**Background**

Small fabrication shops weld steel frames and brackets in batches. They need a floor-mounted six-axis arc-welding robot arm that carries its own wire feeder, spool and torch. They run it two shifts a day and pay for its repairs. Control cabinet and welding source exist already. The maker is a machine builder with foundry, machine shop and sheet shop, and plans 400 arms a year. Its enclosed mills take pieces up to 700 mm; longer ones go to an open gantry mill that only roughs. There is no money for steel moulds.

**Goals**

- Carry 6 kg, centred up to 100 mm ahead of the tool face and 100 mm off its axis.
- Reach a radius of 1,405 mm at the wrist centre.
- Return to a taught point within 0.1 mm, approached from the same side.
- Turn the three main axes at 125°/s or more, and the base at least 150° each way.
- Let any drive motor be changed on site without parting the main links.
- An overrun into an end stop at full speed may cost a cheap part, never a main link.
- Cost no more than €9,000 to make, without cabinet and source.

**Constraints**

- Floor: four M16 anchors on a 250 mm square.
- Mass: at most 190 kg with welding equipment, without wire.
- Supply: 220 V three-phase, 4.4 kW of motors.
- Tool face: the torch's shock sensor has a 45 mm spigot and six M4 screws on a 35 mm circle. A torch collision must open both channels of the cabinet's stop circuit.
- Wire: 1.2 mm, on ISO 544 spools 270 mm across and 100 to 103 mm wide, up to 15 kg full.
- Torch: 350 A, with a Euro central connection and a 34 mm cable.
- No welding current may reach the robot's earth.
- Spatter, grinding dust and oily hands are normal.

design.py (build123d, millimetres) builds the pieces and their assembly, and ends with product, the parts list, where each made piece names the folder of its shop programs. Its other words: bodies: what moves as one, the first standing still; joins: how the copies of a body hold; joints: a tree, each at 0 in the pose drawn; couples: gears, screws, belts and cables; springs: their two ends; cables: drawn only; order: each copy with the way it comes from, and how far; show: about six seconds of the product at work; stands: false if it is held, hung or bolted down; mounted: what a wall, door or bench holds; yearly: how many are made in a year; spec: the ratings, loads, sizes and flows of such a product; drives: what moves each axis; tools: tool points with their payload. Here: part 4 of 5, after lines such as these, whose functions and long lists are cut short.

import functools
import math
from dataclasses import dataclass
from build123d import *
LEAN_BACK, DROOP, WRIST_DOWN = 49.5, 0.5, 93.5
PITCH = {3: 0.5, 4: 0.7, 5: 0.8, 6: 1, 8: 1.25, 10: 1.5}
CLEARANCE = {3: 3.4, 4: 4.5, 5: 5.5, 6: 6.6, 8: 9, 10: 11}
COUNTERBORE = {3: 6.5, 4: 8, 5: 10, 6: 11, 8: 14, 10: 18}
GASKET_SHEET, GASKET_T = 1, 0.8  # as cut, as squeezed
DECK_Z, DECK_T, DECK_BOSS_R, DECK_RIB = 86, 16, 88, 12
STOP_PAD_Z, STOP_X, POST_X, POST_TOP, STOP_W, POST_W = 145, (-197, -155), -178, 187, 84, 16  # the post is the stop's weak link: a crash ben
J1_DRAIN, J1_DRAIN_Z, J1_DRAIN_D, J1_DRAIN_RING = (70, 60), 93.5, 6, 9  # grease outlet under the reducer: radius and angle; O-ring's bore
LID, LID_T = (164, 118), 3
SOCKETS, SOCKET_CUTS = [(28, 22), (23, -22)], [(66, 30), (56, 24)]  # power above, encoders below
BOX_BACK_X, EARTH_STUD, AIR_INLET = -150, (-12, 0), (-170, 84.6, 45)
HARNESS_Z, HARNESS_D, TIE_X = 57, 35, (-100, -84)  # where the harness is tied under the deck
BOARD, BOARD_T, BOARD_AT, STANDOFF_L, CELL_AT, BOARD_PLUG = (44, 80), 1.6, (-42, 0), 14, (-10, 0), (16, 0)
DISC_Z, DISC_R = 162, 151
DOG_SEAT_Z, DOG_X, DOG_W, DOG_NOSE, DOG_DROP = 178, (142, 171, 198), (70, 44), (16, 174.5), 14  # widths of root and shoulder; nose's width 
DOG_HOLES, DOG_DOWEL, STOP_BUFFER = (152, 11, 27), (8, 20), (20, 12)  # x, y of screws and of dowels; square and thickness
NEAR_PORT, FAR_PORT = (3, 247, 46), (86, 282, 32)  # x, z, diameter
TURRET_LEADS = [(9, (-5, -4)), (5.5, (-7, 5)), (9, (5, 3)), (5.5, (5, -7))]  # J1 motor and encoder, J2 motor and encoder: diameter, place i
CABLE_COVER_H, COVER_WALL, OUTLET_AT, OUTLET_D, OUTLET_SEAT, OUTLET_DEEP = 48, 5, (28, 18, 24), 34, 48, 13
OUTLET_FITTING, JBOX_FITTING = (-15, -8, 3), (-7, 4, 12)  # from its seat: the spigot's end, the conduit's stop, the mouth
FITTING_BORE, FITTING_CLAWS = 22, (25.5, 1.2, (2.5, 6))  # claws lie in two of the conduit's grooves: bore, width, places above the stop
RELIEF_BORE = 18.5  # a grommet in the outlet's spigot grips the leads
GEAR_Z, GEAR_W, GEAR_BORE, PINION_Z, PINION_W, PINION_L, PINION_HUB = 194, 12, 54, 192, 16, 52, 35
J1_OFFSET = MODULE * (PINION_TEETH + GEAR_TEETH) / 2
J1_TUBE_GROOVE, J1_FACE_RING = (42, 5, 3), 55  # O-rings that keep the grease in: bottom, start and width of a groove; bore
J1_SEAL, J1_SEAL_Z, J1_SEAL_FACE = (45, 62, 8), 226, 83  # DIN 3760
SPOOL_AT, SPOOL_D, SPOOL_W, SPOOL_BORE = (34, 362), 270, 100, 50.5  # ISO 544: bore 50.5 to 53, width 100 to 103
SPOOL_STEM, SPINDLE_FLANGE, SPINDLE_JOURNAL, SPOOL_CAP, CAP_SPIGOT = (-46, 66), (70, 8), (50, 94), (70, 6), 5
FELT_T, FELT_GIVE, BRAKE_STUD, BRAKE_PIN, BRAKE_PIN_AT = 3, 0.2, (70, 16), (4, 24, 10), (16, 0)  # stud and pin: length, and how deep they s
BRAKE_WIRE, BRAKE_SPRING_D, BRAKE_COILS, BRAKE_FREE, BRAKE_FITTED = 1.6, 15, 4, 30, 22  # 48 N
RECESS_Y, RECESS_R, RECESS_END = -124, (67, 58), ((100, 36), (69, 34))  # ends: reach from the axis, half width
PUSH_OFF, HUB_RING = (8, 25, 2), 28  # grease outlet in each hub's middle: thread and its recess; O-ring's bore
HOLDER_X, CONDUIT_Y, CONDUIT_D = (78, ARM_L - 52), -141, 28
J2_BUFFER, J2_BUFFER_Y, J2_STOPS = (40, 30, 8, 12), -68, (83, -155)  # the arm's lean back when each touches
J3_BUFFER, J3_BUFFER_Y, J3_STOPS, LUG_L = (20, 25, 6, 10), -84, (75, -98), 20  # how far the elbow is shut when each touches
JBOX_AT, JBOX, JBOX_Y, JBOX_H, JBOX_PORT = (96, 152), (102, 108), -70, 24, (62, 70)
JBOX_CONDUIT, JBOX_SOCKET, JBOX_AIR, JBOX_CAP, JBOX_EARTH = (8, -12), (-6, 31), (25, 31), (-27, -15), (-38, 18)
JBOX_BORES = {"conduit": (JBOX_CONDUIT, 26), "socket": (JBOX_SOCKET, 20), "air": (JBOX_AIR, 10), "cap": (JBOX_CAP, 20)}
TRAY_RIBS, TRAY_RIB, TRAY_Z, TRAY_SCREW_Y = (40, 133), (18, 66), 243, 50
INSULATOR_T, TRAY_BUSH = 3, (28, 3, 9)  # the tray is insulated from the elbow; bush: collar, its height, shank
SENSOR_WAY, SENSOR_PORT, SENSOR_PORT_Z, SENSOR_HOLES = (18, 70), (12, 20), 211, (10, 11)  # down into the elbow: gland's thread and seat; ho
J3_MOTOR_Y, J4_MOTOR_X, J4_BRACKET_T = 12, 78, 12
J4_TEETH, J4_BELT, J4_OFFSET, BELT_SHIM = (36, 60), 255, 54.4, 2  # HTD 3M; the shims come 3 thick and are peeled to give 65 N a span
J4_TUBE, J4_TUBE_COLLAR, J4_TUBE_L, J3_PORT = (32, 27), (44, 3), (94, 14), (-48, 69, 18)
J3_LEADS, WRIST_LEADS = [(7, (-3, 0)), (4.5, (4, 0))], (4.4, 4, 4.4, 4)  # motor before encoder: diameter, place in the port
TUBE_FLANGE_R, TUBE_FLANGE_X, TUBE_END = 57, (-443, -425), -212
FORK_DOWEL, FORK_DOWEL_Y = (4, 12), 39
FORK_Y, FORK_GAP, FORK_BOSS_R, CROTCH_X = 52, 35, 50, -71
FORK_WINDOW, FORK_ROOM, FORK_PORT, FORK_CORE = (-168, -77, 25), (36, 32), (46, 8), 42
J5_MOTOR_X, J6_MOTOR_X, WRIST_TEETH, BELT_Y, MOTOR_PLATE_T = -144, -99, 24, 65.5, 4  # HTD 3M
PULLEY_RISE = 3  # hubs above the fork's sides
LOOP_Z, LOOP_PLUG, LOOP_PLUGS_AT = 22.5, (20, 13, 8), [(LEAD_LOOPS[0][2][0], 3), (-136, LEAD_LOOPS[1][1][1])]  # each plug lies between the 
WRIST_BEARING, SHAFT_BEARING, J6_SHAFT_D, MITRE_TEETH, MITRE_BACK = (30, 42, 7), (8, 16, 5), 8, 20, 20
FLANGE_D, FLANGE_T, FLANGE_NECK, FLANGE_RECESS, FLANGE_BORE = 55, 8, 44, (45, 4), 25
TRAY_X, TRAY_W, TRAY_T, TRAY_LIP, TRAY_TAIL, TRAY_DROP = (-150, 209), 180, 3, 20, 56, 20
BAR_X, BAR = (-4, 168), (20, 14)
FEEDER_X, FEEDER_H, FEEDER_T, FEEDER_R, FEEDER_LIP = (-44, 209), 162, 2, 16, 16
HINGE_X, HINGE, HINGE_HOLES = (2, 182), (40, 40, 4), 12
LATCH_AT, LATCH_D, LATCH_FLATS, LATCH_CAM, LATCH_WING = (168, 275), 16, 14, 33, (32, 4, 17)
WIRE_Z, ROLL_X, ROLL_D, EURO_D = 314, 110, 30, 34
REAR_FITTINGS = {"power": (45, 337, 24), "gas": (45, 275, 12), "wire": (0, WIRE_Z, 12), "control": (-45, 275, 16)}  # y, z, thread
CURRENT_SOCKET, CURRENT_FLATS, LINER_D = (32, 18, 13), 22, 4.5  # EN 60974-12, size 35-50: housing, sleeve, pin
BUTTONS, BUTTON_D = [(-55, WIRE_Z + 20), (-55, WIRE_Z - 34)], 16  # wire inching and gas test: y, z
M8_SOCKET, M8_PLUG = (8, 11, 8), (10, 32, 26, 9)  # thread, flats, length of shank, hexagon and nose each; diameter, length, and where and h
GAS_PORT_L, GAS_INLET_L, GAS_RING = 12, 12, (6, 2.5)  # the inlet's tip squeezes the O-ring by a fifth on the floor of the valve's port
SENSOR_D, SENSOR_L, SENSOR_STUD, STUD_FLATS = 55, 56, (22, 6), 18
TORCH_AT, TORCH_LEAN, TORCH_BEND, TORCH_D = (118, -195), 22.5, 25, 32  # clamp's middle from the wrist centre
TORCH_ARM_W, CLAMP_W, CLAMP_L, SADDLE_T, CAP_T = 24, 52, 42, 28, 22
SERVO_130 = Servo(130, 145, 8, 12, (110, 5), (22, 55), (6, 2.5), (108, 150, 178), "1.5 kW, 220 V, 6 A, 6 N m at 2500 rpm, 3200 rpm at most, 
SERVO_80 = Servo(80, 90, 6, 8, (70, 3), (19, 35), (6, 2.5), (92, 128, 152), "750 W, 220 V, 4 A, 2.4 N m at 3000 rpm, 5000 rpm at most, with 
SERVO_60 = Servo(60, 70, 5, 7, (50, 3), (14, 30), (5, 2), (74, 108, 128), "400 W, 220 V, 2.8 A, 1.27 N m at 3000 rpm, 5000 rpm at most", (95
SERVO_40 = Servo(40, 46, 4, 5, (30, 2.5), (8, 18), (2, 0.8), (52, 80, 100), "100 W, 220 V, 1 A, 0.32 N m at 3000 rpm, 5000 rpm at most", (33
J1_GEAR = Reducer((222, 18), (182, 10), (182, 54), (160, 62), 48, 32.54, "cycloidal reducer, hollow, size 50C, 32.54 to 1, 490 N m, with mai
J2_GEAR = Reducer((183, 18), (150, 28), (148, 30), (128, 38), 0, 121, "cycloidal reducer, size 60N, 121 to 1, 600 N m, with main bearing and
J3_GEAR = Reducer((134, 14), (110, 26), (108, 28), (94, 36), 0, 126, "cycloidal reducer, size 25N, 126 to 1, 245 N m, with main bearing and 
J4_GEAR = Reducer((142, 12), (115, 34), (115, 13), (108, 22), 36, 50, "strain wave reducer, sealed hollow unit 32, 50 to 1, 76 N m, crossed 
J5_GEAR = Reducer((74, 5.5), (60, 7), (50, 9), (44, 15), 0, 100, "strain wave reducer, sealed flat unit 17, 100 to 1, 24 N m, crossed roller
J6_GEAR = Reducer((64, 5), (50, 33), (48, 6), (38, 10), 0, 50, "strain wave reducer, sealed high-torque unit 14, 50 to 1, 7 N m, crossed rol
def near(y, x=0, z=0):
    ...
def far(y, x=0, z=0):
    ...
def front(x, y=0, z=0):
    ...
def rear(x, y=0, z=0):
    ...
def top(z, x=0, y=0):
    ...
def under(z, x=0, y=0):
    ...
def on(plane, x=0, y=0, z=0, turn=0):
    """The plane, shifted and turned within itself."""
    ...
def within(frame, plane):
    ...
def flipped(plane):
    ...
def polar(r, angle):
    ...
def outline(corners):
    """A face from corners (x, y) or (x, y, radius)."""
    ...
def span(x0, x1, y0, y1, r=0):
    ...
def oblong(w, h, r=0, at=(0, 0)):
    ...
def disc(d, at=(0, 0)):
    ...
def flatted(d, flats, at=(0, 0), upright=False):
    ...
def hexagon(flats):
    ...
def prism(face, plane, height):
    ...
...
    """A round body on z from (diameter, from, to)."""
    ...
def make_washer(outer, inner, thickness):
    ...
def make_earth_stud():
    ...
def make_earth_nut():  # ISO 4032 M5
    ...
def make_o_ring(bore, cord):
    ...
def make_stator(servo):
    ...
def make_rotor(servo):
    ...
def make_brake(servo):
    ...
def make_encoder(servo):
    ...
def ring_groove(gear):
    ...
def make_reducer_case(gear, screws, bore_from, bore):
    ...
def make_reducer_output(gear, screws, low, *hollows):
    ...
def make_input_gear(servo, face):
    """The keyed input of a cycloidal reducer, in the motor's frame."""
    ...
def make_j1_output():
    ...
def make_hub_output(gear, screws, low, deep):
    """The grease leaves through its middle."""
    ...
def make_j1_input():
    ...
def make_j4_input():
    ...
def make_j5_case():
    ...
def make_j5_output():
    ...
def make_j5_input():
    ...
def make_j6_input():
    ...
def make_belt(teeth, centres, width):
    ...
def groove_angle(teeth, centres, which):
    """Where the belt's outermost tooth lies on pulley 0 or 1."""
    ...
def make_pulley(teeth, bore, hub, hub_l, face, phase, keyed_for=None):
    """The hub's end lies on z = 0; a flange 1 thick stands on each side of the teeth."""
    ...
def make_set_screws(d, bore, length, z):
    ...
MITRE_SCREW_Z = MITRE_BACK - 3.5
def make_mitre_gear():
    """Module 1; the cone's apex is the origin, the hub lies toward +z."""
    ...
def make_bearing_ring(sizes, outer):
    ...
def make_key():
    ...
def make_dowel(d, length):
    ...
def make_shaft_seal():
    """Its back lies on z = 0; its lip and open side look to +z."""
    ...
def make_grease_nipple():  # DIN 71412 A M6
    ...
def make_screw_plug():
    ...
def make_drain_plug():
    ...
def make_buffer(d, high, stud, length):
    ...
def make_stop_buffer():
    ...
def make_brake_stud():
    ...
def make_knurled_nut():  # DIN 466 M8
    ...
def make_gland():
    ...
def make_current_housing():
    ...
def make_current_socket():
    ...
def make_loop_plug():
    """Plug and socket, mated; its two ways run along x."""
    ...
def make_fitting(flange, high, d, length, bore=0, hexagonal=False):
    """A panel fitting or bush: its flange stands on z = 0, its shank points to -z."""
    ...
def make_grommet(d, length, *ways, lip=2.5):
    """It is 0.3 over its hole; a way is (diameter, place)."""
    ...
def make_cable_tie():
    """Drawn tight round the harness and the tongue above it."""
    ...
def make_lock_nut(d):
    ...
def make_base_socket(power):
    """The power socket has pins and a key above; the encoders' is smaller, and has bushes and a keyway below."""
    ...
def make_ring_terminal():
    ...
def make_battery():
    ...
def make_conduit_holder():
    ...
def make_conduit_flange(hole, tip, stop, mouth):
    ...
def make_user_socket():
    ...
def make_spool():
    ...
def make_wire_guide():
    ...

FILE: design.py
@functools.cache
def make_hinge_leaf(way):
    """The fixed leaf (way = -1) has the outer knuckles and the pin, which lies in the leaves' top face."""
    (length, width, t), pin = HINGE, front(0, 0, HINGE[2])
    knuckles = [(-length / 2, -length / 4), (length / 4, length / 2)] if way < 0 else [(0.15 - length / 4, length / 4 - 0.15)]
    near_edge, far_edge = sorted((way * 3.7, way * width / 2))
    with BuildPart() as leaf:
        add(prism(span(-length / 2, length / 2, near_edge, far_edge, 1), top(0), t))
        add([part for a, b in knuckles for part in (rod(7, pin.offset(a), b - a), prism(span(a, b, *sorted((0, way * 5))), top(0), t))])
        add(rod(3 if way < 0 else 3.06, pin.offset(-length / 2), length), mode=Mode.ADD if way < 0 else Mode.SUBTRACT)
        cut(*Screws("", "", 4, 8, top(0), t, [(k * HINGE_HOLES, way * HINGE_HOLES) for k in (-1, 1)]).countersinks())
    return leaf.part


def make_latch_housing():
    barrel = prism(flatted(LATCH_D, LATCH_FLATS), under(0), 13.5)
    return solid(barrel, drawn(disc(20), top(0), 3, 1), less=stepped((10.1, -14, 4)))


def make_latch_cam():
    """Shut, its cranked tongue lies behind the chassis' lip."""
    root, grip = -13.7, -2 * FEEDER_T
    side = [(-7, root), (14, root), (14, grip), (LATCH_CAM, grip), (LATCH_CAM, grip - 2), (16, grip - 2), (16, root - 2), (-7, root - 2)]
    return solid(*stepped((10, root, 3)), prism(outline(side), near(6), 12), less=[prism(oblong(12, 2), top(3), -2)])


def make_latch_wing():
    length, thick, high = LATCH_WING
    return solid(prism(oblong(9, 2), top(1), 2), *stepped((10, 3, 3.3), (16, 3.3, 6)), prism(outline([(-7, 5), (7, 5), (length / 2, high, 4), (-length / 2, high, 4)]), near(thick / 2), thick))


ROLL = far(0, ROLL_X, WIRE_Z - ROLL_D / 2 - 0.6)


def make_wire_drive():
    """Its rolls look toward the door; its motor lies behind the louvres."""
    floor, x, roll_z = FEEDER_Z + FEEDER_T, ROLL_X, ROLL.origin.Z
    with BuildPart() as drive:
        add([prism(span(x - 72, x + 32, -22, 32, 4), top(floor), DRIVE_SCREWS.grip), prism(span(x - 60, x + 32, floor, WIRE_Z + 50, 6), near(-9), 13)])
        add([prism(span(*xs, WIRE_Z - 7, WIRE_Z + 7), near(7), 17) for xs in ((x - 50, x - 19), (x + 19, x + 32))])  # wire guides
        add([rod(ROLL_D, near(6, x, WIRE_Z + ROLL_D / 2 + 0.6), 16), prism(span(x - 50, x + 32, WIRE_Z + 34, WIRE_Z + 44, 3), near(6), 16), rod(14, top(WIRE_Z + 40, x + 24, -3), 30)])  # pressure roll, lever, knob
        add([rod(60, near(-22, x, roll_z), 40), rod(54, front(x - 128, -50, roll_z + 34), 135)])  # worm gear and motor
        cut(rod(10.1, flipped(ROLL), 50), rod(2, front(0, 0, WIRE_Z), x - 18), rod(2, front(x + 18, 0, WIRE_Z), 30), *DRIVE_SCREWS.holes())
    return drive.part


def make_feed_roll():
    r = ROLL_D / 2
    return solid(turned([(0, -49.9), (5, -49.9), (5, -6), (r, -6), (r, -0.6), (r - 0.6, 0), (r, 0.6), (r, 6), (8, 6), (8, 11), (0, 11)]))


def make_torch_socket():  # Euro central connection
    inside = FEEDER_X[1] - ROLL_X - 34
    return solid(*stepped((56, 0, EURO_SCREWS.grip), (33, -26, 20), (8, -inside, 0)), less=[*stepped((2, -inside, 20)), *[rod(CLEARANCE[4], top(0), 5, spot) for spot in EURO_SCREWS.spots]])


PLUG_L = 159


def make_torch_plug():
    return solid(turned([(16.5, 8), (19, 8), (21, 14, 2), (19, 26), (20.5, 33, 3), (18, 42), (17.5, 76), (19, 80), (18.5, 124), (20, 126), (19.5, PLUG_L), (0, PLUG_L), (0, 20), (16.5, 20)]))


def make_gas_valve():
    return solid(prism(oblong(26, 26, 3), under(0), 34), rod(26, far(13, 0, -18), 34), rod(8, under(-34), 14), less=[*stepped((REAR_FITTINGS["gas"][2], -GAS_PORT_L, 0), (4, -48, 0))])


@functools.cache
def make_sensor_socket():
    d, flats, length = M8_SOCKET
    with BuildPart() as socket:
        add([prism(hexagon(flats), top(0), length), *stepped((d, -length, 2 * length))])
        cut(*stepped((d - 2, length + 2, 2 * length)))
        add([rod(1, top(length + 2), length - 3, polar(1.8, angle)) for angle in (15, 165, 235, 305)])
    return socket.part


@functools.cache
def make_sensor_plug():
    """Angled: its lead leaves along +x."""
    d, length, outlet, reach = M8_PLUG
    return solid(turned([(0, 0), (d / 2, 0), (d / 2, length, 3), (0, length)]), rod(d - 2, front(0, 0, outlet), reach), less=stepped((M8_SOCKET[0], 0, M8_SOCKET[2])))


def make_shock_sensor():
    end, (stud, stud_l), r = SENSOR_L, SENSOR_STUD, SENSOR_D / 2
    depth, seat_z = FLANGE_RECESS[1], SENSOR_SCREWS.grip - FLANGE_RECESS[1]
    with BuildPart() as sensor:
        add(turned([(0, -depth), (spigot(FLANGE_RECESS[0]), -depth), (spigot(FLANGE_RECESS[0]), 0.2), (r, 0.2), (r, end, 2), (stud / 2, end), (stud / 2, end + stud_l), (0, end + stud_l)]))
        add(rod(9, front(r - 2, 0, 16), 8))
        cut(*[prism(oblong(6, stud, at=(way * (STUD_FLATS / 2 + 3), 0)), top(end + 2), stud_l) for way in (-1, 1)], rod(8, top(end + stud_l), -STUD_SCREW.depth), rod(DOWEL[0] + 0.05, top(-depth), 6, DOWEL_AT))
        cut(*[tool for spot in SENSOR_SCREWS.spots for tool in (rod(CLEARANCE[4], top(-depth), 20, spot), rod(COUNTERBORE[4], top(seat_z), end, spot))])
    return sensor.part


TORCH_REAR, NECK_TOP, NECK_BEND, NECK_R, NOZZLE_L = 118, -84, -104, 70, 66
NOZZLE = Plane(Pos(-NECK_R, 0, NECK_BEND) * Rot(0, TORCH_BEND, 0) * under(-10, NECK_R).location)


def make_torch_body():
    r, half = TORCH_D / 2, CLAMP_L / 2
    shape = [(0, -68), (11, -68), (12, -53), (19, -52, 2), (19, -half - 0.2), (r, -half - 0.2), (r, half + 0.2), (20, half + 0.2), (20, 54, 3), (17, 58), (19, TORCH_REAR), (0, TORCH_REAR)]
    with BuildPart() as body:
        add([turned(shape), rod(14, TORCH_SOCKET_FACE, -30)])
        cut(prism(oblong(30, 16), near(CLOCK_SCREW.length - CLOCK_SCREW.grip - CLAMP_W / 2), 6), rod(2, top(-70), 200), rod(M8_SOCKET[0], TORCH_SOCKET_FACE, -M8_SOCKET[2] - 1))
    return body.part


def make_neck_nut():
    return solid(turned([(1, NECK_TOP), (7.5, NECK_TOP), (9, NECK_TOP + 3), (9, -68), (1, -68)]))


def make_torch_neck():
    bore = pierced(disc(13), disc(2))
    bend = Solid.revolve(top(NECK_BEND) * bore, TORCH_BEND, Axis((-NECK_R, 0, NECK_BEND), (0, 1, 0)))
    return solid(prism(bore, top(NECK_BEND), NECK_TOP - NECK_BEND), bend, prism(bore, NOZZLE, -10))


def make_nozzle():
    return solid(turned([(4, 0), (8, 0), (8.5, 3), (8.5, 22), (7.8, 24), (7.8, 48), (6.5, NOZZLE_L), (5.5, NOZZLE_L), (6.5, 46), (6.5, 20), (4, 20)]))


def make_contact_tip():
    return solid(turned([(0.6, 0), (4, 0), (4, 36), (3, 38), (3, NOZZLE_L - 6), (1.8, NOZZLE_L - 2), (0.6, NOZZLE_L - 2)]))


# ==== Assembly
def at(link, plane=Plane.XY):
    return LINK[link] * plane.location


def motor_ring(link, face, servo):
    return at(link, face.offset(-0.8)) * make_o_ring(servo.spigot[0] + 3, 2)


def reducer_ring(link, face, gear):
    bore, z = ring_groove(gear)
    return at(link, face.offset(z)) * make_o_ring(bore, 3)


def under_cover(link, face):
    return at(link, face.offset(-GASKET_T))


def seen_on_far_face(leads):
    return [(d, (x, -z)) for d, (x, z) in leads]


LOOP_PLUGS = [at("forearm", on(top(LOOP_Z, *LOOP_PLUGS_AT[0]), turn=90)), at("forearm", under(-LOOP_Z, *LOOP_PLUGS_AT[1]))]
LARGE_MOTORS, SMALL_MOTORS = [at("turret", J1_MOTOR), at("turret", J2_MOTOR)], [at("forearm", J5_MOTOR), at("forearm", J6_MOTOR)]
WRIST_PULLEYS = [at("forearm", face.offset(PULLEY_RISE)) for face in (J5_MOTOR, near(-FORK_Y), J6_MOTOR, far(FORK_Y))]
MITRE_TURN = 180 / MITRE_TEETH + WRIST_DOWN - 90
MITRE_GEARS = [at("forearm", far(0)), at("wrist", on(under(0), turn=MITRE_TURN))]
SHAFT_BEARINGS = [at("forearm", far(y)) for y in (SEAT_TIP, OUTER_BEARING_Y)]
J4_SMALL_PULLEY = at("elbow", J4_MOTOR.offset(J4_BRACKET_T))
GREASE_PORTS = [[at(link, ports[k]) for link, ports in (("turret", J1_PORTS), ("turret", J2_PORTS), ("elbow", J3_PORTS))] for k in (0, 1)]
GREASE_OUTLETS = [("base", J1_OUTLET), *[("lower arm", face) for face in HUB_OUTLETS]]
EURO_FACE, CONDUIT_FACE = front(FEEDER_X[1], 0, WIRE_Z), on(JBOX_FACE, *JBOX_CONDUIT, JBOX_H)
REAR = {name: rear(FEEDER_X[0], y, z) for name, (y, z, _) in REAR_FITTINGS.items()}
J4_WHEELS = J4_TEETH[::-1]
EARTH_POINTS = [on(flipped(LID_FACE), *EARTH_STUD, turn=-90), EARTH_SCREW.face]  # lid and base
AIR_PORTS = [("base", far(AIR_INLET[1], *AIR_INLET[::2])), ("elbow", on(JBOX_FACE, *JBOX_AIR, JBOX_H))]
HINGES, CLINCHED = [at("elbow", top(FEEDER_Z + FEEDER_H, x)) for x in HINGE_X], [DRIVE_SCREWS, EURO_SCREWS, PANEL_SCREWS, COVER_HINGE_SCREWS, DOOR_HINGE_SCREWS]

if __name__ == "__main__":
    wrist_cover, wrist_gasket, motor_plate, cross_bar = make_wrist_cover(), make_wrist_gasket(), make_motor_plate(), make_cross_bar()
    assembly = Compound(children=[
        at("base") * make_base(),  # Base-1
        under_cover("base", LID_FACE) * make_lid_gasket(),  # Lid gasket-1
        at("base", LID_FACE) * make_lid(),  # Lid-1
        *LID_SCREWS.fitted(),  # Lid screw
        at("base", on(LID_FACE, *SOCKETS[0], LID_T)) * make_base_socket(power=True),  # Power socket-1
        at("base", on(LID_FACE, *SOCKETS[1], LID_T)) * make_base_socket(power=False),  # Encoder socket-1
        *POWER_SCREWS.fitted(),  # Power socket screw
        *SIGNAL_SCREWS.fitted(),  # Encoder socket screw
        at("base", EARTH_POINTS[0].offset(-LID_T)) * make_earth_stud(),  # Earth stud-1
        *[at("base", face) * make_washer(10, 5.3, 1) for face in EARTH_POINTS],  # Earth washer
        *[at("base", face.offset(1)) * make_ring_terminal() for face in EARTH_POINTS],  # Earth terminal
        at("base", EARTH_POINTS[0].offset(2)) * make_earth_nut(),  # Earth nut-1
        *EARTH_SCREW.fitted(),  # Earth screw
        at("base") * make_harness_bracket(),  # Harness bracket-1
        *TONGUE_SCREWS.fitted(),  # Harness bracket screw
        *[at("base", top(0, x)) * make_cable_tie() for x in TIE_X],  # Cable tie
        *[at(link, face) * make_fitting(13, 12, JBOX_BORES["air"][1], 9, 4, True) for link, face in AIR_PORTS],  # Air fitting
        under_cover("base", CELL_COVER_FACE) * make_battery_gasket(),  # Battery cover gasket-1
        at("base", CELL_COVER_FACE) * make_battery_cover(),  # Battery cover-1
        *CELL_COVER_SCREWS.fitted(),  # Battery cover screw
        *[at("base", on(BOARD_FACE, *spot, -STANDOFF_L)) * make_washer(STANDOFF_D, 3, STANDOFF_L) for spot in BOARD_SCREWS.spots],  # Standoff
        at("base", BOARD_FACE) * make_battery_board(),  # Battery board-1
        at("base", on(BOARD_FACE, *CELL_AT, BOARD_T)) * make_battery(),  # Backup cell-1
        *BOARD_SCREWS.fitted(),  # Board screw
        at("base", top(STOP_PAD_Z)) * make_stop_post(),  # Stop post-1
        *STOP_SCREWS.fitted(),  # Stop post screw
        at("base", top(DECK_Z)) * make_j1_cable_tube(),  # J1 cable tube-1
        at("base", top(DECK_Z + J1_TUBE_GROOVE[1] + J1_TUBE_GROOVE[2] / 2)) * make_o_ring(J1_TUBE_GROOVE[0], 2),  # J1 tube O-ring-1
        *J1_TUBE_SCREWS.fitted(),  # J1 tube screw

        at("turret") * make_turret(),  # Turret-1
        at("turret", J1_SEAT) * make_reducer_case(J1_GEAR, J1_CASE_SCREWS, 0, 62.1),  # J1 reducer case-1
        at("base", J1_SEAT) * make_j1_output(),  # J1 reducer output-1
        at("base", J1_OUTPUT_SCREWS.face.offset(-0.8)) * make_o_ring(J1_FACE_RING, 2),  # J1 face O-ring-1
        at("base", on(J1_OUTPUT_SCREWS.face, *polar(J1_DRAIN[0], -J1_DRAIN[1]), -0.8)) * make_o_ring(J1_DRAIN_RING, 2),  # J1 drain O-ring-1
        at("turret", on(J1_SEAT, turn=90)) * make_j1_input(),  # J1 reducer input-1
        reducer_ring("turret", J1_SEAT, J1_GEAR),  # J1 O-ring-1
        *J1_CASE_SCREWS.fitted(),  # J1 case screw
        *J1_OUTPUT_SCREWS.fitted(),  # J1 output screw
        at("turret", under(J1_SEAL_Z + J1_SEAL[2] + 0.5)) * make_shaft_seal(),  # J1 shaft seal-1
        at("turret", GEAR_SCREWS.face) * make_centre_gear(),  # Centre gear-1
        *GEAR_SCREWS.fitted(),  # Centre gear screw
        at("turret", on(top(PINION_Z, 0, J1_OFFSET), turn=90)) * make_pinion(),  # Pinion-1
        at("turret", under(PINION_Z, 0, J1_OFFSET)) * make_pinion_washer(),  # Pinion washer-1
        *PINION_SCREW.fitted(),  # Pinion screw
        *[place * make_stator(SERVO_130) for place in LARGE_MOTORS],  # Servo 130 stator
        *[place * make_rotor(SERVO_130) for place in LARGE_MOTORS],  # Servo 130 rotor
        *[place * make_brake(SERVO_130) for place in LARGE_MOTORS],  # Servo 130 brake
        *[place * make_encoder(SERVO_130) for place in LARGE_MOTORS],  # Servo 130 encoder
        *[motor_ring("turret", face, SERVO_130) for face in (J1_MOTOR, J2_MOTOR)],  # Servo 130 O-ring
        *J1_MOTOR_SCREWS.fitted(),  # J1 motor screw
        *J2_MOTOR_SCREWS.fitted(),  # J2 motor screw
        at("turret", J2_SEAT) * make_reducer_case(J2_GEAR, J2_CASE_SCREWS, -4, 36.2),  # J2 reducer case-1
        at("lower arm", J2_OUTPUT.offset(-J2_GEAR.output[1])) * make_hub_output(J2_GEAR, J2_OUTPUT_SCREWS, -4, 18),  # J2 reducer output-1
        at("turret", J2_MOTOR) * make_input_gear(SERVO_130, J2_INPUT_SCREW.grip),  # J2 reducer input-1
        reducer_ring("turret", J2_SEAT, J2_GEAR),  # J2 O-ring-1
        *J2_INPUT_SCREW.fitted(),  # J2 input screw
        *J2_CASE_SCREWS.fitted(),  # J2 case screw
        *[place * make_grease_nipple() for place in GREASE_PORTS[0]],  # Grease nipple
        *[place * make_screw_plug() for place in GREASE_PORTS[1]],  # Vent plug
        *[at(link, face) * make_drain_plug() for link, face in GREASE_OUTLETS],  # Drain plug
        at("turret", top(DOG_SEAT_Z)) * make_stop_dog(),  # Stop dog-1
        *DOG_SCREWS.fitted(),  # Stop dog screw
        *[at("turret", on(DOG_SCREWS.face, *spot, DOG_SCREWS.grip - DOG_DOWEL[1])) * make_dowel(*DOG_DOWEL) for spot in DOG_DOWELS],  # Stop dog dowel
        *[at("turret", face) * make_stop_buffer() for face in DOG_CHEEKS],  # J1 buffer
        *BUFFER_SCREWS[0].fitted(),  # Near buffer screw
        *BUFFER_SCREWS[1].fitted(),  # Far buffer screw
        under_cover("turret", CABLE_COVER_FACE) * make_cable_gasket(),  # Cable cover gasket-1
        at("turret", CABLE_COVER_FACE) * make_cable_cover(),  # Cable cover-1
        *CABLE_COVER_SCREWS.fitted(),  # Cable cover screw
        at("turret", OUTLET_SCREWS.face) * make_conduit_flange(OUTLET_D, *OUTLET_FITTING),  # Outlet flange-1
        at("turret", flipped(OUTLET_SCREWS.face.offset(OUTLET_FITTING[0]))) * make_grommet(FITTING_BORE, 6, (RELIEF_BORE, (0, 0))),  # Conduit grommet-1
        *OUTLET_SCREWS.fitted(),  # Outlet flange screw
        at("turret", FAR_PORT_FACE) * make_grommet(FAR_PORT[2], 6, *seen_on_far_face(TURRET_LEADS)),  # Turret grommet-1
        at("turret") * make_spool_bracket(),  # Spool bracket-1
        *SPOOL_PLATE_SCREWS.fitted(),  # Spool bracket screw
        at("turret", SPOOL_FACE) * make_spindle(),  # Spindle-1
        *SPINDLE_SCREWS.fitted(),  # Spindle screw
        at("turret", SPOOL_FACE.offset(SPINDLE_FLANGE[1])) * make_spool(),  # Wire spool-1
        at("turret", SPOOL_FACE.offset(SPINDLE_FLANGE[1] + SPOOL_W)) * make_washer(SPOOL_CAP[0], SPOOL_BORE, FELT_T),  # Brake felt-1
        at("turret", CAP_FACE) * make_spindle_cap(),  # Spindle cap-1
        at("turret", on(SPINDLE_END, *BRAKE_PIN_AT, -BRAKE_PIN[2])) * make_dowel(*BRAKE_PIN[:2]),  # Spindle pin-1
        at("turret", SPINDLE_END.offset(BRAKE_STUD[0] - BRAKE_STUD[1])) * make_brake_stud(),  # Spool screw-1
        at("turret", CAP_FACE.offset(SPOOL_CAP[1])) * make_spool_spring(),  # Spool spring-1
        at("turret", CAP_FACE.offset(SPOOL_CAP[1] + BRAKE_FITTED)) * make_knurled_nut(),  # Spool nut-1
        at("turret", GUIDE_SCREWS.face) * make_wire_guide(),  # Wire guide-1
        *GUIDE_SCREWS.fitted(),  # Wire guide screw

        at("lower arm") * make_lower_arm(),  # Lower arm-1
        *J2_OUTPUT_SCREWS.fitted(),  # J2 output screw

        *J3_OUTPUT_SCREWS.fitted(),  # J3 output screw
        *[at("lower arm", near(RECESS_Y, x)) * make_conduit_holder() for x in HOLDER_X],  # Conduit holder
        *HOLDER_SCREWS.fitted(),  # Conduit holder screw
        *[at("lower arm", face) * make_buffer(*J2_BUFFER) for face in J2_BUFFER_SEATS],  # J2 buffer
        *[at("lower arm", face) * make_buffer(*J3_BUFFER) for face in J3_BUFFER_SEATS],  # J3 buffer
        *[at("lower arm", face.offset(-0.8)) * make_o_ring(HUB_RING, 2) for face in (J2_OUTPUT, J3_OUTPUT)],  # Hub O-ring

        at("elbow") * make_elbow_housing(),  # Elbow housing-1
        at("elbow", J3_SEAT) * make_reducer_case(J3_GEAR, J3_CASE_SCREWS, -20, 20.2),  # J3 reducer case-1
        at("lower arm", J3_OUTPUT.offset(-J3_GEAR.output[1])) * make_hub_output(J3_GEAR, J3_OUTPUT_SCREWS, -20, -6),  # J3 reducer output-1
        at("elbow", J3_MOTOR) * make_input_gear(SERVO_80, J3_INPUT_SCREW.grip),  # J3 reducer input-1
        reducer_ring("elbow", J3_SEAT, J3_GEAR),  # J3 O-ring-1
        *J3_INPUT_SCREW.fitted(),  # J3 input screw
        *J3_CASE_SCREWS.fitted(),  # J3 case screw
        at("elbow", J3_MOTOR) * make_stator(SERVO_80),  # Servo 80 stator-1
        at("elbow", J3_MOTOR) * make_rotor(SERVO_80),  # Servo 80 rotor-1
        at("elbow", J3_MOTOR) * make_brake(SERVO_80),  # Servo 80 brake-1
        at("elbow", J3_MOTOR) * make_encoder(SERVO_80),  # Servo 80 encoder-1
        motor_ring("elbow", J3_MOTOR, SERVO_80),  # Servo 80 O-ring-1
        *J3_MOTOR_SCREWS.fitted(),  # J3 motor screw
        at("elbow", J3_LEAD_PORT) * make_grommet(J3_PORT[2], 8, *seen_on_far_face(J3_LEADS)),  # J3 grommet-1
        at("elbow", J4_SEAT) * make_reducer_case(J4_GEAR, J4_CASE_SCREWS, 2, 50.1),  # J4 reducer case-1
        at("forearm", J4_OUTPUT.offset(-J4_GEAR.output[1])) * make_reducer_output(J4_GEAR, J4_OUTPUT_SCREWS, 2.1, (50.1, 2, 12.1), (J4_GEAR.bore, 2, 30)),  # J4 reducer output-1
        at("elbow", J4_SEAT) * make_j4_input(),  # J4 reducer input-1
        reducer_ring("elbow", J4_SEAT, J4_GEAR),  # J4 O-ring-1
        *J4_CASE_SCREWS.fitted(),  # J4 case screw
        at("elbow", flipped(J4_PULLEY).offset(-4)) * make_pulley(J4_TEETH[1], J4_GEAR.bore, 56, 14, 10, -groove_angle(J4_WHEELS, J4_OFFSET, 0)),  # J4 large pulley-1
        *J4_PULLEY_SCREWS.fitted(),  # J4 pulley screw
        J4_SMALL_PULLEY * make_pulley(J4_TEETH[0], SERVO_60.shaft[0], 26, 6, 10, groove_angle(J4_WHEELS, J4_OFFSET, 1), SERVO_60),  # J4 small pulley-1
        J4_SMALL_PULLEY * make_set_screws(3, SERVO_60.shaft[0], 6, 3),  # J4 pulley set screws-1
        at("elbow", J4_BELT_PLANE) * make_belt(J4_WHEELS, J4_OFFSET, 9),  # J4 belt-1
        at("elbow", J4_MOTOR) * make_stator(SERVO_60),  # Servo 60 stator-1
        at("elbow", J4_MOTOR) * make_rotor(SERVO_60),  # Servo 60 rotor-1
        at("elbow", J4_MOTOR) * make_brake(SERVO_60),  # Servo 60 brake-1
        at("elbow", J4_MOTOR) * make_encoder(SERVO_60),  # Servo 60 encoder-1
        at("elbow", on(J4_MOTOR, turn=180)) * make_j4_bracket(),  # J4 motor bracket-1
        *J4_MOTOR_SCREWS.fitted(),  # J4 motor screw
        *[at("elbow", on(J4_BRACKET_SCREWS.face, *spot)) * make_washer(10, 5.3, BELT_SHIM) for spot in J4_BRACKET_SCREWS.spots],  # Belt shim
        *J4_BRACKET_SCREWS.fitted(),  # J4 bracket screw
        under_cover("elbow", HATCH_FACE) * make_hatch_gasket(),  # Hatch gasket-1
        at("elbow", HATCH_FACE) * make_hatch(),  # Hatch-1
        *HATCH_SCREWS.fitted(),  # Hatch screw
        under_cover("elbow", TAIL_FACE) * make_tail_gasket(),  # Tail gasket-1
        at("elbow", TAIL_FACE) * make_tail_cover(),  # Tail cover-1
        *TAIL_SCREWS.fitted(),  # Tail cover screw
        under_cover("elbow", JBOX_FACE) * make_junction_gasket(),  # Junction box gasket-1
        at("elbow", JBOX_FACE) * make_junction_box(),  # Junction box-1
        *JBOX_SCREWS.fitted(),  # Junction box screw
        at("elbow", CONDUIT_FACE) * make_conduit_flange(JBOX_BORES["conduit"][1], *JBOX_FITTING),  # Conduit flange-1
        *GLAND_SCREWS.fitted(),  # Conduit flange screw
        at("elbow", USER_SCREWS.face) * make_user_socket(),  # User socket-1
        *USER_SCREWS.fitted(),  # User socket screw
        *JBOX_EARTH_SCREW.fitted(),  # User earth screw
        at("elbow", on(JBOX_FACE, *JBOX_CAP, JBOX_H)) * make_fitting(24, 3, JBOX_BORES["cap"][1], 6),  # Blind cap-1
        at("elbow", SENSOR_PORT_FACE) * make_gland(),  # Sensor gland-1

        at("forearm", J4_OUTPUT) * make_j4_cable_tube(),  # J4 cable tube-1
        at("forearm") * make_forearm_tube(),  # Forearm tube-1
        *J4_OUTPUT_SCREWS.fitted(),  # J4 output screw
        at("forearm") * make_wrist_fork(),  # Wrist fork-1
        at("forearm", WRIST_PORT) * make_grommet(*FORK_PORT, *[(d, (-y, z)) for d, (y, z) in WRIST_WAYS], lip=1.5),  # Wrist grommet-1
        *FORK_SCREWS.fitted(),  # Fork screw
        at("forearm", front(TUBE_END - FORK_DOWEL[1] / 2, FORK_DOWEL_Y)) * make_dowel(*FORK_DOWEL),  # Fork dowel-1
        *[place * make_loop_plug() for place in LOOP_PLUGS],  # Wrist motor plug
        at("forearm", J5_SEAT) * make_j5_case(),  # J5 reducer case-1
        at("wrist", J5_SEAT) * make_j5_output(),  # J5 reducer output-1
        at("forearm", J5_SEAT) * make_j5_input(),  # J5 reducer input-1
        *J5_CASE_SCREWS.fitted(),  # J5 case screw
        *[place * make_stator(SERVO_40) for place in SMALL_MOTORS],  # Servo 40 stator
        *[place * make_rotor(SERVO_40) for place in SMALL_MOTORS],  # Servo 40 rotor
        *[place * make_brake(SERVO_40) for place in SMALL_MOTORS],  # Servo 40 brake
        *[place * make_encoder(SERVO_40) for place in SMALL_MOTORS],  # Servo 40 encoder
        *[at("forearm", face) * motor_plate for face in (J5_PLATE, J6_PLATE)],  # Motor plate
        *J5_MOTOR_SCREWS.fitted(),  # J5 motor screw
        *J6_MOTOR_SCREWS.fitted(),  # J6 motor screw
        *J5_PLATE_SCREWS.fitted(),  # J5 plate screw
        *J6_PLATE_SCREWS.fitted(),  # J6 plate screw
        *[place * make_pulley(WRIST_TEETH, J6_SHAFT_D, 14, 6, 7, 180 / WRIST_TEETH, SERVO_40) for place in WRIST_PULLEYS],  # Wrist pulley
        *[place * make_set_screws(3, J6_SHAFT_D, 3, 3) for place in WRIST_PULLEYS],  # Wrist pulley set screws
        at("forearm", near(-BELT_Y, J5_MOTOR_X)) * make_belt((WRIST_TEETH, WRIST_TEETH), -J5_MOTOR_X, 6),  # J5 belt-1
        at("forearm", far(BELT_Y, J6_MOTOR_X)) * make_belt((WRIST_TEETH, WRIST_TEETH), -J6_MOTOR_X, 6),  # J6 belt-1
        at("forearm", far(0)) * make_bearing_seat(),  # Bearing seat-1
        *SEAT_SCREWS.fitted(),  # Bearing seat screw
        *[place * make_bearing_ring(SHAFT_BEARING, True) for place in SHAFT_BEARINGS],  # Shaft bearing outer ring
        *[place * make_bearing_ring(SHAFT_BEARING, False) for place in SHAFT_BEARINGS],  # Shaft bearing inner ring
        at("forearm", far(0)) * make_j6_shaft(),  # J6 shaft-1
        *[at("forearm", within(far(0), floor)) * make_key() for floor in KEY_SEATS],  # J6 shaft key
        at("forearm", far(OUTER_BEARING_Y - PRELOAD_GAP)) * make_washer(SHAFT_BEARING[1] - 0.2, 13, PRELOAD_GAP),  # Preload washer-1
        at("forearm", far(SHAFT_SEAT_END)) * make_washer(10.5, J6_SHAFT_D + 0.1, 1),  # Shaft shim-1
        *[under_cover("forearm", face) * wrist_gasket for face in (NEAR_COVER, FAR_COVER)],  # Wrist gasket
        *[at("forearm", face) * wrist_cover for face in (NEAR_COVER, FAR_COVER)],  # Wrist cover
        *NEAR_COVER_SCREWS.fitted(),  # Near cover screw
        *FAR_COVER_SCREWS.fitted(),  # Far cover screw

        at("wrist") * make_wrist_body(),  # Wrist body-1
        *J5_OUTPUT_SCREWS.fitted(),  # J5 output screw
        at("wrist", far(SEAT_TIP)) * make_bearing_ring(WRIST_BEARING, True),  # Wrist bearing outer ring-1
        at("wrist", far(SEAT_TIP)) * make_bearing_ring(WRIST_BEARING, False),  # Wrist bearing inner ring-1
        *[place * make_mitre_gear() for place in MITRE_GEARS],  # Mitre gear
        *[place * make_set_screws(3, J6_SHAFT_D, 4, MITRE_SCREW_Z) for place in MITRE_GEARS],  # Mitre gear set screws
        at("wrist", J6_SEAT) * make_reducer_case(J6_GEAR, J6_CASE_SCREWS, -6, 12.1),  # J6 reducer case-1
        at("tool", J6_SEAT) * make_reducer_output(J6_GEAR, J6_OUTPUT_SCREWS, -5.9, (8, -6, -2)),  # J6 reducer output-1
        at("wrist", on(J6_SEAT, turn=MITRE_TURN)) * make_j6_input(),  # J6 reducer input-1
        *J6_CASE_SCREWS.fitted(),  # J6 case screw
        at("tool", J6_OUTPUT) * make_tool_flange(),  # Tool flange-1
        *J6_OUTPUT_SCREWS.fitted(),  # J6 output screw
        at("tool", on(SENSOR_SCREWS.face, *DOWEL_AT, -6)) * make_dowel(*DOWEL),  # Dowel-1

        at("tool", TOOL_FACE) * make_shock_sensor(),  # Shock sensor-1
        *SENSOR_SCREWS.fitted(),  # Sensor screw
        at("tool") * make_torch_arm(),  # Torch arm-1
        *STUD_SCREW.fitted(),  # Torch arm screw
        at("tool", TORCH) * make_saddle(),  # Saddle-1
        *SADDLE_SCREWS.fitted(),  # Saddle screw
        at("tool", TORCH) * make_clamp_cap(),  # Clamp cap-1
        *CAP_SCREWS.fitted(),  # Clamp screw
        *CLOCK_SCREW.fitted(),  # Torch set screw
        at("tool", TORCH) * make_torch_body(),  # Torch body-1
        at("tool", TORCH) * make_neck_nut(),  # Neck nut-1
        at("tool", TORCH) * make_torch_neck(),  # Torch neck-1
        at("tool", within(TORCH, NOZZLE)) * make_nozzle(),  # Gas nozzle-1
        at("tool", within(TORCH, NOZZLE)) * make_contact_tip(),  # Contact tip-1
        *[at(link, face) * make_sensor_socket() for link, face in SENSOR_SOCKETS],  # Sensor socket
        *[at(link, face.offset(M8_SOCKET[2])) * make_sensor_plug() for link, face in SENSOR_SOCKETS],  # Sensor plug
        at("elbow", FEEDER_SOCKET_FACE.offset(-FEEDER_T - 3)) * make_lock_nut(M8_SOCKET[0]),  # Sensor socket nut-1

        at("elbow", top(TRAY_Z)) * make_tray(),  # Tray-1
        *[at("elbow", top(RIB_Z, x)) * make_tray_insulator() for x in TRAY_RIBS],  # Tray insulator
        *[at("elbow", top(FEEDER_Z, *spot)) * make_tray_bush() for spot in TRAY_SCREWS.spots],  # Tray bush
        *[at("elbow", top(FEEDER_Z + TRAY_BUSH[1], *spot)) * make_tray_washer() for spot in TRAY_SCREWS.spots],  # Tray washer
        *TRAY_SCREWS.fitted(),  # Tray screw
        *[at("elbow", front(x - BAR[0] / 2, 0, TRAY_Z)) * cross_bar for x in BAR_X],  # Cross bar
        *BAR_SCREWS[0].fitted(),  # Near bar screw
        *BAR_SCREWS[1].fitted(),  # Far bar screw
        at("elbow") * make_feeder_chassis(),  # Feeder chassis-1
        *CHASSIS_SCREWS.fitted(),  # Feeder screw
        at("elbow", top(FEEDER_Z + FEEDER_T, *SENSOR_WAY)) * make_grommet(SENSOR_HOLES[0], FEEDER_T + TRAY_T + 1, (4, (0, 0))),  # Feeder grommet-1
        at("elbow") * make_wire_drive(),  # Wire drive-1
        at("elbow", ROLL) * make_feed_roll(),  # Feed roll-1
        *DRIVE_SCREWS.fitted(),  # Wire drive screw
        at("elbow", EURO_FACE) * make_torch_socket(),  # Torch socket-1
        *EURO_SCREWS.fitted(),  # Torch socket screw
        at("elbow", EURO_FACE) * make_torch_plug(),  # Torch plug-1
        at("elbow", REAR["power"]) * make_current_housing(),  # Current socket housing-1
        at("elbow", REAR["power"]) * make_current_socket(),  # Current socket-1
        at("elbow", REAR["gas"]) * make_fitting(17, 26, REAR_FITTINGS["gas"][2], GAS_INLET_L, 5, True),  # Gas inlet-1
        at("elbow", REAR["wire"]) * make_fitting(17, 8, REAR_FITTINGS["wire"][2], 12, LINER_D + 0.1, True),  # Wire inlet-1
        at("elbow", REAR["control"]) * make_fitting(20, 8, REAR_FITTINGS["control"][2], 14),  # Control socket-1
        at("elbow", REAR["power"].offset(-FEEDER_T - 3)) * make_lock_nut(REAR_FITTINGS["power"][2]),  # Current socket nut-1
        at("elbow", REAR["wire"].offset(-FEEDER_T - 3)) * make_lock_nut(REAR_FITTINGS["wire"][2]),  # Wire inlet nut-1
        at("elbow", REAR["control"].offset(-FEEDER_T - 3)) * make_lock_nut(REAR_FITTINGS["control"][2]),  # Control socket nut-1
        at("elbow", REAR["gas"].offset(-FEEDER_T)) * make_gas_valve(),  # Gas valve-1
        at("elbow", REAR["gas"].offset(-(GAS_INLET_L + FEEDER_T + GAS_PORT_L) / 2)) * make_o_ring(*GAS_RING),  # Gas O-ring-1
        *[at("elbow", front(FEEDER_X[1], *spot)) * make_fitting(20, 7, BUTTON_D, 20) for spot in BUTTONS],  # Push button
        *[at("elbow", front(FEEDER_X[1] - FEEDER_T - 3, *spot)) * make_lock_nut(BUTTON_D) for spot in BUTTONS],  # Button nut
        at("elbow") * make_feeder_cover(),  # Feeder cover-1
        at("elbow") * make_feeder_door(),  # Feeder door-1
        *[nut for screws in CLINCHED for nut in screws.clinch_nuts()],  # Clinch nut
        *PANEL_SCREWS.fitted(),  # Feeder cover screw
        *[place * make_hinge_leaf(-1) for place in HINGES],  # Hinge fixed leaf
        *[place * make_hinge_leaf(1) for place in HINGES],  # Hinge moving leaf
        *COVER_HINGE_SCREWS.fitted(),  # Cover hinge screw
        *DOOR_HINGE_SCREWS.fitted(),  # Door hinge screw
        at("elbow", LATCH) * make_latch_housing(),  # Latch housing-1
        at("elbow", LATCH.offset(-FEEDER_T - 3)) * make_lock_nut(LATCH_D),  # Latch nut-1
        at("elbow", LATCH) * make_latch_cam(),  # Latch cam-1
        at("elbow", LATCH) * make_latch_wing(),  # Latch wing-1
    ])


# ==== Product
ORANGE, BLACK = "#e8822a paint", "black paint"


def xyz(vector):
    return [round(v, 3) for v in vector]


def point(link, *place):
    return xyz((LINK[link] * Pos(*place)).position)


def normal(link, plane):
    return xyz(Plane(at(link, plane)).z_dir)


def copies(name, count):
    return [f"{name}-{k + 1}" for k in range(count)]


def made(folder, material, finish):
    return {"folder": folder, "material": material, "finish": finish}


def bought(name, material, finish, grams, threads=(), **more):
    return {"bought": name, "material": material, "finish": finish, "grams": grams, **({"threads": list(threads)} if threads else {}), **more}


def thread(d, plane, length, spots=((0, 0),), male=False, pitch=None):
    """From the plane, against its normal."""
    return [{"male": male, "d": d, "pitch": pitch or PITCH[d], "from": xyz(on(plane, *p).origin), "to": xyz(on(plane, *p, -length).origin)} for p in spots]


def set_screw_threads(bore, length, z, male):
    return [t for face in (rear(-bore / 2 - length, 0, z), far(bore / 2 + length, 0, z)) for t in thread(3, face, length, male=male)]


def servo_pieces(servo):
    name = f"AC servo motor, flange {servo.size}, {servo.rating}, with keyed shaft, 24 V spring brake and 17-bit absolute encoder"
    parts = [("stator", "aluminium and copper", BLACK, ()), ("rotor", "steel", "bright steel", thread(6, top(servo.shaft[1]), 16) if servo.size >= 80 else ()),
             ("brake", "steel", BLACK, ()), ("encoder", "PA6-GF30", "black plastic", ())]
    return {f"Servo {servo.size} {part}": bought(name, material, finish, grams, threads) for (part, material, finish, threads), grams in zip(parts, servo.grams)}


def reducer_pieces(axis, gear, screws, high=None, input_threads=(), finish="grey steel"):
    parts = [("case", finish, ()), ("output", "grey steel", thread(screws.d, top(high or gear.output[1]), screws.depth, screws.spots)), ("input", "bright steel", input_threads)]
    return {f"{axis} reducer {part}": bought(gear.name, "alloy steel", look, grams, threads) for (part, look, threads), grams in zip(parts, gear.grams)}


def with_set_screws(piece, screws, name, material, finish, grams, bore, length, z):
    return {piece: bought(name, material, finish, grams, set_screw_threads(bore, length, z, False)), screws: bought(name, "steel 45H", "black steel", 0.3, set_screw_threads(bore, length, z, True))}


def panel_fitting(name, material, finish, grams, d, length, pitch):
    return bought(name, material, finish, grams, thread(d, top(0), length, male=True, pitch=pitch))


def lock_nut(d, pitch, material="brass", finish="nickel"):
    return bought(f"panel nut M{d} x {pitch}", material, finish, d / (4 if material == "brass" else 20), thread(d, top(3), 3, pitch=pitch))


TORCH_NAME, WIRE_DRIVE = "robot MIG torch, air-cooled, 350 A, 25 degree neck, with a 4-core sensor lead in its cable", "wire drive with 24 V 50 W worm gear motor, 20 m/min, for 1.2 mm wire, on an insulating foot"
HINGE_NAME, LATCH_NAME = "flat hinge 40 x 40, countersunk, opens 180 degrees", "quarter-turn latch M16 with wing knob, cam 33, grip 4, with friction spring and stops"
THIN_BEARING = "thin section bearing 30 x 42 x 7, radial, sealed, 2.9 kN"
CURRENT_NAME = "insulated welding current panel socket 35-50, for a 13 mm pin, 400 A"
PIECES = {
    "Base": made("base", "ductile iron", BLACK),
    "Lid": made("lid", "mild steel S235", BLACK),
    "Lid gasket": made("lid_gasket", "rubber NBR", "black rubber"),
    "Battery cover": made("battery_cover", "mild steel S235", BLACK),
    "Battery cover gasket": made("battery_gasket", "rubber NBR", "black rubber"),
    "Harness bracket": made("harness_bracket", "mild steel S235", "zinc steel"),
    "Battery board": made("battery_board", "FR4", "green plastic"),
    "Stop post": made("stop_post", "mild steel S235", "blackened steel"),
    "J1 cable tube": made("j1_cable_tube", "steel C45", "bright steel"),
    "Turret": made("turret", "ductile iron", ORANGE),
    "Centre gear": made("centre_gear", "case-hardening steel 16MnCr5", "ground steel"),
    "Pinion": made("pinion", "case-hardening steel 16MnCr5", "ground steel"),
    "Pinion washer": made("pinion_washer", "steel C45", "blackened steel"),
    "Stop dog": made("stop_dog", "alloy steel 42CrMo4", "zinc steel"),
    "Cable cover": made("cable_cover", "aluminium A356", ORANGE),
    "Cable cover gasket": made("cable_gasket", "rubber NBR", "black rubber"),
    "Spool bracket": made("spool_bracket", "mild steel S235", BLACK),
    "Spindle": made("spindle", "aluminium 6061-T6", "aluminium"),
    "Spindle cap": made("spindle_cap", "aluminium 6061-T6", "aluminium"),
    "Spool spring": made("spool_spring", "stainless steel 304", "bright steel"),
    "Lower arm": made("lower_arm", "ductile iron", ORANGE),
    "Elbow housing": made("elbow_housing", "aluminium A356", ORANGE),
    "J4 motor bracket": made("j4_bracket", "aluminium 6061-T6", "aluminium"),
    "Hatch": made("hatch", "aluminium 5052-H32", ORANGE),
    "Tail cover": made("tail_cover", "aluminium A356", ORANGE),
    "Junction box": made("junction_box", "aluminium A356", ORANGE),
    "Hatch gasket": made("hatch_gasket", "rubber NBR", "black rubber"),
    "Tail gasket": made("tail_gasket", "rubber NBR", "black rubber"),
    "Junction box gasket": made("junction_gasket", "rubber NBR", "black rubber"),
    "J4 cable tube": made("j4_cable_tube", "acetal (POM)", "white plastic"),
    "Forearm tube": made("forearm_tube", "aluminium A356", ORANGE),
    "Wrist fork": made("wrist_fork", "aluminium A356", ORANGE),
    "Motor plate": made("motor_plate", "mild steel S235", "zinc steel"),
    "Bearing seat": made("bearing_seat", "steel C45", "bright steel"),
    "J6 shaft": made("j6_shaft", "steel C45", "ground steel"),
    "Wrist gasket": made("wrist_gasket", "rubber NBR", "black rubber"),
    "Wrist cover": made("wrist_cover", "aluminium A356", ORANGE),
    "Wrist body": made("wrist_body", "aluminium 6061-T6", ORANGE),
    "Tool flange": made("tool_flange", "steel C45", "blackened steel"),
    "Torch arm": made("torch_arm", "aluminium 6061-T6", "aluminium"),
    "Saddle": made("saddle", "aluminium 6061-T6", "aluminium"),
    "Clamp cap": made("clamp_cap", "aluminium 6061-T6", "aluminium"),
    "Tray": made("tray", "mild steel S235", BLACK),
    "Tray insulator": made("tray_insulator", "acetal (POM)", "black plastic"),
    "Tray bush": made("tray_bush", "phenolic laminate", "brown plastic"),
    "Tray washer": made("tray_washer", "steel C45", "blackened steel"),
    "Cross bar": made("cross_bar", "aluminium 6061-T6", "aluminium"),
    "Feeder chassis": made("feeder_chassis", "steel DC01", "light grey paint"),
    "Feeder cover": made("feeder_cover", "steel DC01", ORANGE),
    "Feeder door": made("feeder_door", "steel DC01", ORANGE),

    **servo_pieces(SERVO_130), **servo_pieces(SERVO_80), **servo_pieces(SERVO_60), **servo_pieces(SERVO_40),
    **reducer_pieces("J1", J1_GEAR, J1_OUTPUT_SCREWS, input_threads=thread(5, under(DISC_Z - GEAR_Z), 10, GEAR_SCREWS.spots)),
    **reducer_pieces("J2", J2_GEAR, J2_OUTPUT_SCREWS),
    **reducer_pieces("J3", J3_GEAR, J3_OUTPUT_SCREWS),
    **reducer_pieces("J4", J4_GEAR, J4_OUTPUT_SCREWS, input_threads=thread(3, under(J4_PULLEY.origin.X - J4_SEAT.origin.X), J4_PULLEY_SCREWS.depth, J4_PULLEY_SCREWS.spots), finish="blackened steel"),
    **reducer_pieces("J5", J5_GEAR, J5_OUTPUT_SCREWS, J5_GEAR.flange[1] + J5_GEAR.output[1]),
    **reducer_pieces("J6", J6_GEAR, J6_OUTPUT_SCREWS, finish="blackened steel"),
    "J4 large pulley": bought("timing pulley HTD 3M, 60 teeth, 9 mm belt, bore 36, six bolt holes", "aluminium 6061", "aluminium", 95),
    **with_set_screws("J4 small pulley", "J4 pulley set screws", "timing pulley HTD 3M, 36 teeth, 9 mm belt, bore 14 with keyway", "aluminium 6061", "aluminium", 28, SERVO_60.shaft[0], 6, 3),
    **with_set_screws("Wrist pulley", "Wrist pulley set screws", "timing pulley HTD 3M, 24 teeth, 6 mm belt, bore 8 with keyway", "aluminium 6061", "aluminium", 10, J6_SHAFT_D, 3, 3),
    **with_set_screws("Mitre gear", "Mitre gear set screws", "mitre gear, module 1, 20 teeth, hardened, bore 8 with keyway", "steel C45", "blackened steel", 18, J6_SHAFT_D, 4, MITRE_SCREW_Z),
    **{f"{axis} belt": bought(f"timing belt HTD 3M, {width} wide, endless, {length} long", "rubber", "black rubber", 5, flexible=True)
       for axis, width, length in (("J4", 9, J4_BELT), ("J5", 6, 3 * WRIST_TEETH - 2 * J5_MOTOR_X), ("J6", 6, 3 * WRIST_TEETH - 2 * J6_MOTOR_X))},

    "Shaft bearing outer ring": {"bought": "BEARING 688"},
    "Shaft bearing inner ring": {"bought": "BEARING 688"},
    "Wrist bearing outer ring": bought(THIN_BEARING, "bearing steel", "ground steel", 14),
    "Wrist bearing inner ring": bought(THIN_BEARING, "bearing steel", "ground steel", 11),
    "Shaft shim": bought("shim ring 8 x 10.5 x 1", "spring steel", "bright steel", 0.3),
    "Preload washer": bought("wave washer for a 16 mm bearing, 13 x 15.8 x 0.15, 1.5 high when free, 20 N at 0.8", "spring steel", "bright steel", 0.1),
    "J6 shaft key": bought("parallel key DIN6885 A 2 x 2 x 10, steel C45", "steel C45", "bright steel", 0.3),
    "J1 shaft seal": bought("rotary shaft seal 45 x 62 x 8, type A, NBR", "rubber NBR", "black rubber", 16),
    **{f"{axis} O-ring": {"bought": f"ORING {ring_groove(gear)[0]}x3"} for axis, gear in (("J1", J1_GEAR), ("J2", J2_GEAR), ("J3", J3_GEAR), ("J4", J4_GEAR))},
    **{f"Servo {servo.size} O-ring": {"bought": f"ORING {servo.spigot[0] + 3}x2"} for servo in (SERVO_130, SERVO_80)},
    **{s.name: {"bought": f"{s.standard} M{s.d}x{s.length}", "finish": "zinc steel" if s.standard == "ISO7380" else "black steel"} for s in SCREW_SETS},
    "J1 tube O-ring": {"bought": f"ORING {J1_TUBE_GROOVE[0]}x2"},
    "J1 face O-ring": {"bought": f"ORING {J1_FACE_RING}x2"},
    "J1 drain O-ring": {"bought": f"ORING {J1_DRAIN_RING}x2"},
    "Hub O-ring": {"bought": f"ORING {HUB_RING}x2"},
    "Gas O-ring": {"bought": f"ORING {GAS_RING[0]}x{GAS_RING[1]}"},
    "Earth stud": {"bought": "STUD M5x12"},
    "Earth nut": {"bought": "ISO4032 M5"},
    "Earth washer": bought("serrated lock washer DIN 6798 A M5, which bites through the paint", "spring steel", "zinc steel", 0.3),
    "Clinch nut": {"bought": "CLINCH M4"},
    "Belt shim": bought("laminated shim washer 5.3 x 10 x 3, peels in leaves of 0.05", "stainless steel", "bright steel", 0.9),
    "Cable tie": bought("nylon band with ratchet head, 7.6 wide, 540 N, drawn round harness and bracket", "PA66", "black plastic", 3),
    "Standoff": {"bought": f"STANDOFF M3x{STANDOFF_L}"},
    **{name: {"bought": f"ISO2338 {size[0]}x{size[1]}"} for name, size in (("Dowel", DOWEL), ("Fork dowel", FORK_DOWEL), ("Spindle pin", BRAKE_PIN))},
    "Stop dog dowel": bought("hardened dowel pin 8 m6 x 20, steel, ISO 8734", "hardened steel, 60 HRC", "ground steel", 7.9),
    "Grease nipple": panel_fitting("grease nipple DIN 71412 A M6", "steel", "zinc steel", 3, 6, 5.5, 1),
    "Vent plug": panel_fitting("screw plug M6, hexagon socket, coated with thread sealant", "steel", "zinc steel", 3, 6, 6, 1),
    "Drain plug": panel_fitting("headless screw plug M8, hexagon socket, coated with thread sealant", "steel", "zinc steel", 2.5, 8, 8, 1.25),
    "J1 buffer": bought("stop pad 20 x 20 x 12, solid polyurethane 95 Shore A on a steel back, counterbored for M5", "polyurethane rubber", "#a89a62 plastic", 10),
    "J2 buffer": panel_fitting("stop buffer 40 x 30, solid polyurethane 95 Shore A, with M8 stud, 38 kN at half its height", "polyurethane rubber", "black rubber", 66, *J2_BUFFER[2:], 1.25),
    "J3 buffer": panel_fitting("stop buffer 20 x 25, solid polyurethane 95 Shore A, with M6 stud, 9 kN at half its height", "polyurethane rubber", "black rubber", 16, *J3_BUFFER[2:], 1),
    "Feeder grommet": bought("grommet for a 4 mm lead in a 10 mm hole", "rubber NBR", "black rubber", 1),
    "Sensor gland": {"bought": "GLAND M12", "finish": "black plastic"},
    "Wrist motor plug": bought("in-line plug and socket, keyed and latched, 6 poles 250 V 3 A and 6 poles for the encoder", "PBT-GF30", "black plastic", 4),
    "Conduit grommet": bought("split strain-relief grommet for a 19 mm bundle in a 22 mm bore", "rubber NBR", "black rubber", 2.5),
    "Turret grommet": bought("split cable grommet with four ways, for a 32 mm hole", "rubber NBR", "black rubber", 8),
    "J3 grommet": bought("split cable grommet with two ways, for an 18 mm hole", "rubber NBR", "black rubber", 3),
    "Wrist grommet": bought("split cable grommet with four ways, for a 46 mm hole", "rubber NBR", "black rubber", 22),
    "Conduit holder": bought("holder for 28 mm corrugated conduit", "PA6", "black plastic", 14),
    "Conduit flange": bought("flange fitting for 28 mm corrugated conduit, with locking claws and seal, IP66", "PA6", "black plastic", 10),
    "Outlet flange": bought("flush flange fitting for 28 mm corrugated conduit, with locking claws and seal, IP66", "PA6", "black plastic", 11),
    "Power socket": bought("panel socket 66 x 30 with pins, keyed, screw-locked, 32 poles and earth, 500 V 16 A", "PBT-GF30", "black plastic", 95),
    "Encoder socket": bought("panel socket 56 x 24 with bushes, keyed, screw-locked, 40 poles, shielded, 50 V 2 A", "PBT-GF30", "black plastic", 60),
    "User socket": bought("circular flange socket, keyed, 8 poles, 50 V 3 A", "zinc", "nickel", 30),
    "Earth terminal": bought("ring terminal M5 for 2.5 mm2", "copper", "tin", 1),
    "Backup cell": bought("lithium cell 3.6 V 2.6 Ah, size AA, in a board holder", "PA6", "black plastic", 22),
    "Air fitting": panel_fitting("push-in bulkhead union M10 x 1 for 4 mm air hose, 10 bar", "brass", "nickel", 12, JBOX_BORES["air"][1], 9, 1),
    "Blind cap": panel_fitting("blind plug M20 x 1.5", "PA6", "black plastic", 4, JBOX_BORES["cap"][1], 6, 1.5),

    "Wire spool": bought("wire spool D270, ISO 544 bore 50.5, empty", "PS", "black plastic", 700),
    "Brake felt": bought("felt washer 50.5 x 70 x 3", "felt", "grey felt", 2),
    "Spool screw": {"bought": f"ROD M8x{BRAKE_STUD[0]}"},
    "Spool nut": {"bought": "DIN466 M8"},
    "Wire guide": bought("wire guide block with liner coupling", "PA6", "black plastic", 90, thread(5, top(0), GUIDE_SCREWS.depth, GUIDE_SCREWS.spots)),
    "Hinge fixed leaf": bought(HINGE_NAME, "zinc", BLACK, 22),
    "Hinge moving leaf": bought(HINGE_NAME, "zinc", BLACK, 20),
    "Latch housing": panel_fitting(LATCH_NAME, "zinc", BLACK, 13, LATCH_D, 13.5, 1),
    "Latch cam": bought(LATCH_NAME, "zinc and steel", "zinc steel", 17),
    "Latch wing": bought(LATCH_NAME, "zinc", BLACK, 10),
    "Latch nut": lock_nut(LATCH_D, 1),
    "Wire drive": bought(WIRE_DRIVE, "aluminium", "aluminium", 1650),
    "Feed roll": bought(WIRE_DRIVE, "hardened steel", "bright steel", 100),
    "Torch socket": bought("Euro central socket, 400 A, in an insulating flange", "brass", "black plastic", 260, thread(33, top(20), 12, male=True, pitch=2)),
    "Torch plug": bought("Euro central plug with kink guard, 350 A", "PA6", "black plastic", 380, thread(33, top(20), 12, pitch=2)),
    "Current socket": bought(CURRENT_NAME, "brass", "brass", 60),
    "Current socket housing": panel_fitting(CURRENT_NAME, "PA6-GF30", "black plastic", 15, REAR_FITTINGS["power"][2], 16, 1.5),
    "Gas inlet": panel_fitting("gas inlet nipple M12 x 1", "brass", "brass", 18, REAR_FITTINGS["gas"][2], GAS_INLET_L, 1),
    "Wire inlet": panel_fitting("insulating bulkhead bush M12 x 1 for a 4.5 mm wire liner", "PA6-GF30", "black plastic", 4, REAR_FITTINGS["wire"][2], 12, 1),
    "Control socket": panel_fitting("circular socket M16, keyed, 7 poles, 50 V 5 A", "zinc", "nickel", 15, REAR_FITTINGS["control"][2], 14, 1),
    "Current socket nut": lock_nut(REAR_FITTINGS["power"][2], 1.5, "PA6-GF30", "black plastic"),
    "Wire inlet nut": lock_nut(REAR_FITTINGS["wire"][2], 1, "PA6-GF30", "black plastic"),
    "Control socket nut": lock_nut(REAR_FITTINGS["control"][2], 1),
    "Push button": panel_fitting("panel push button M16, normally open, 24 V 2 A", "PA6", "green plastic", 8, BUTTON_D, 20, 1),
    "Button nut": lock_nut(BUTTON_D, 1),
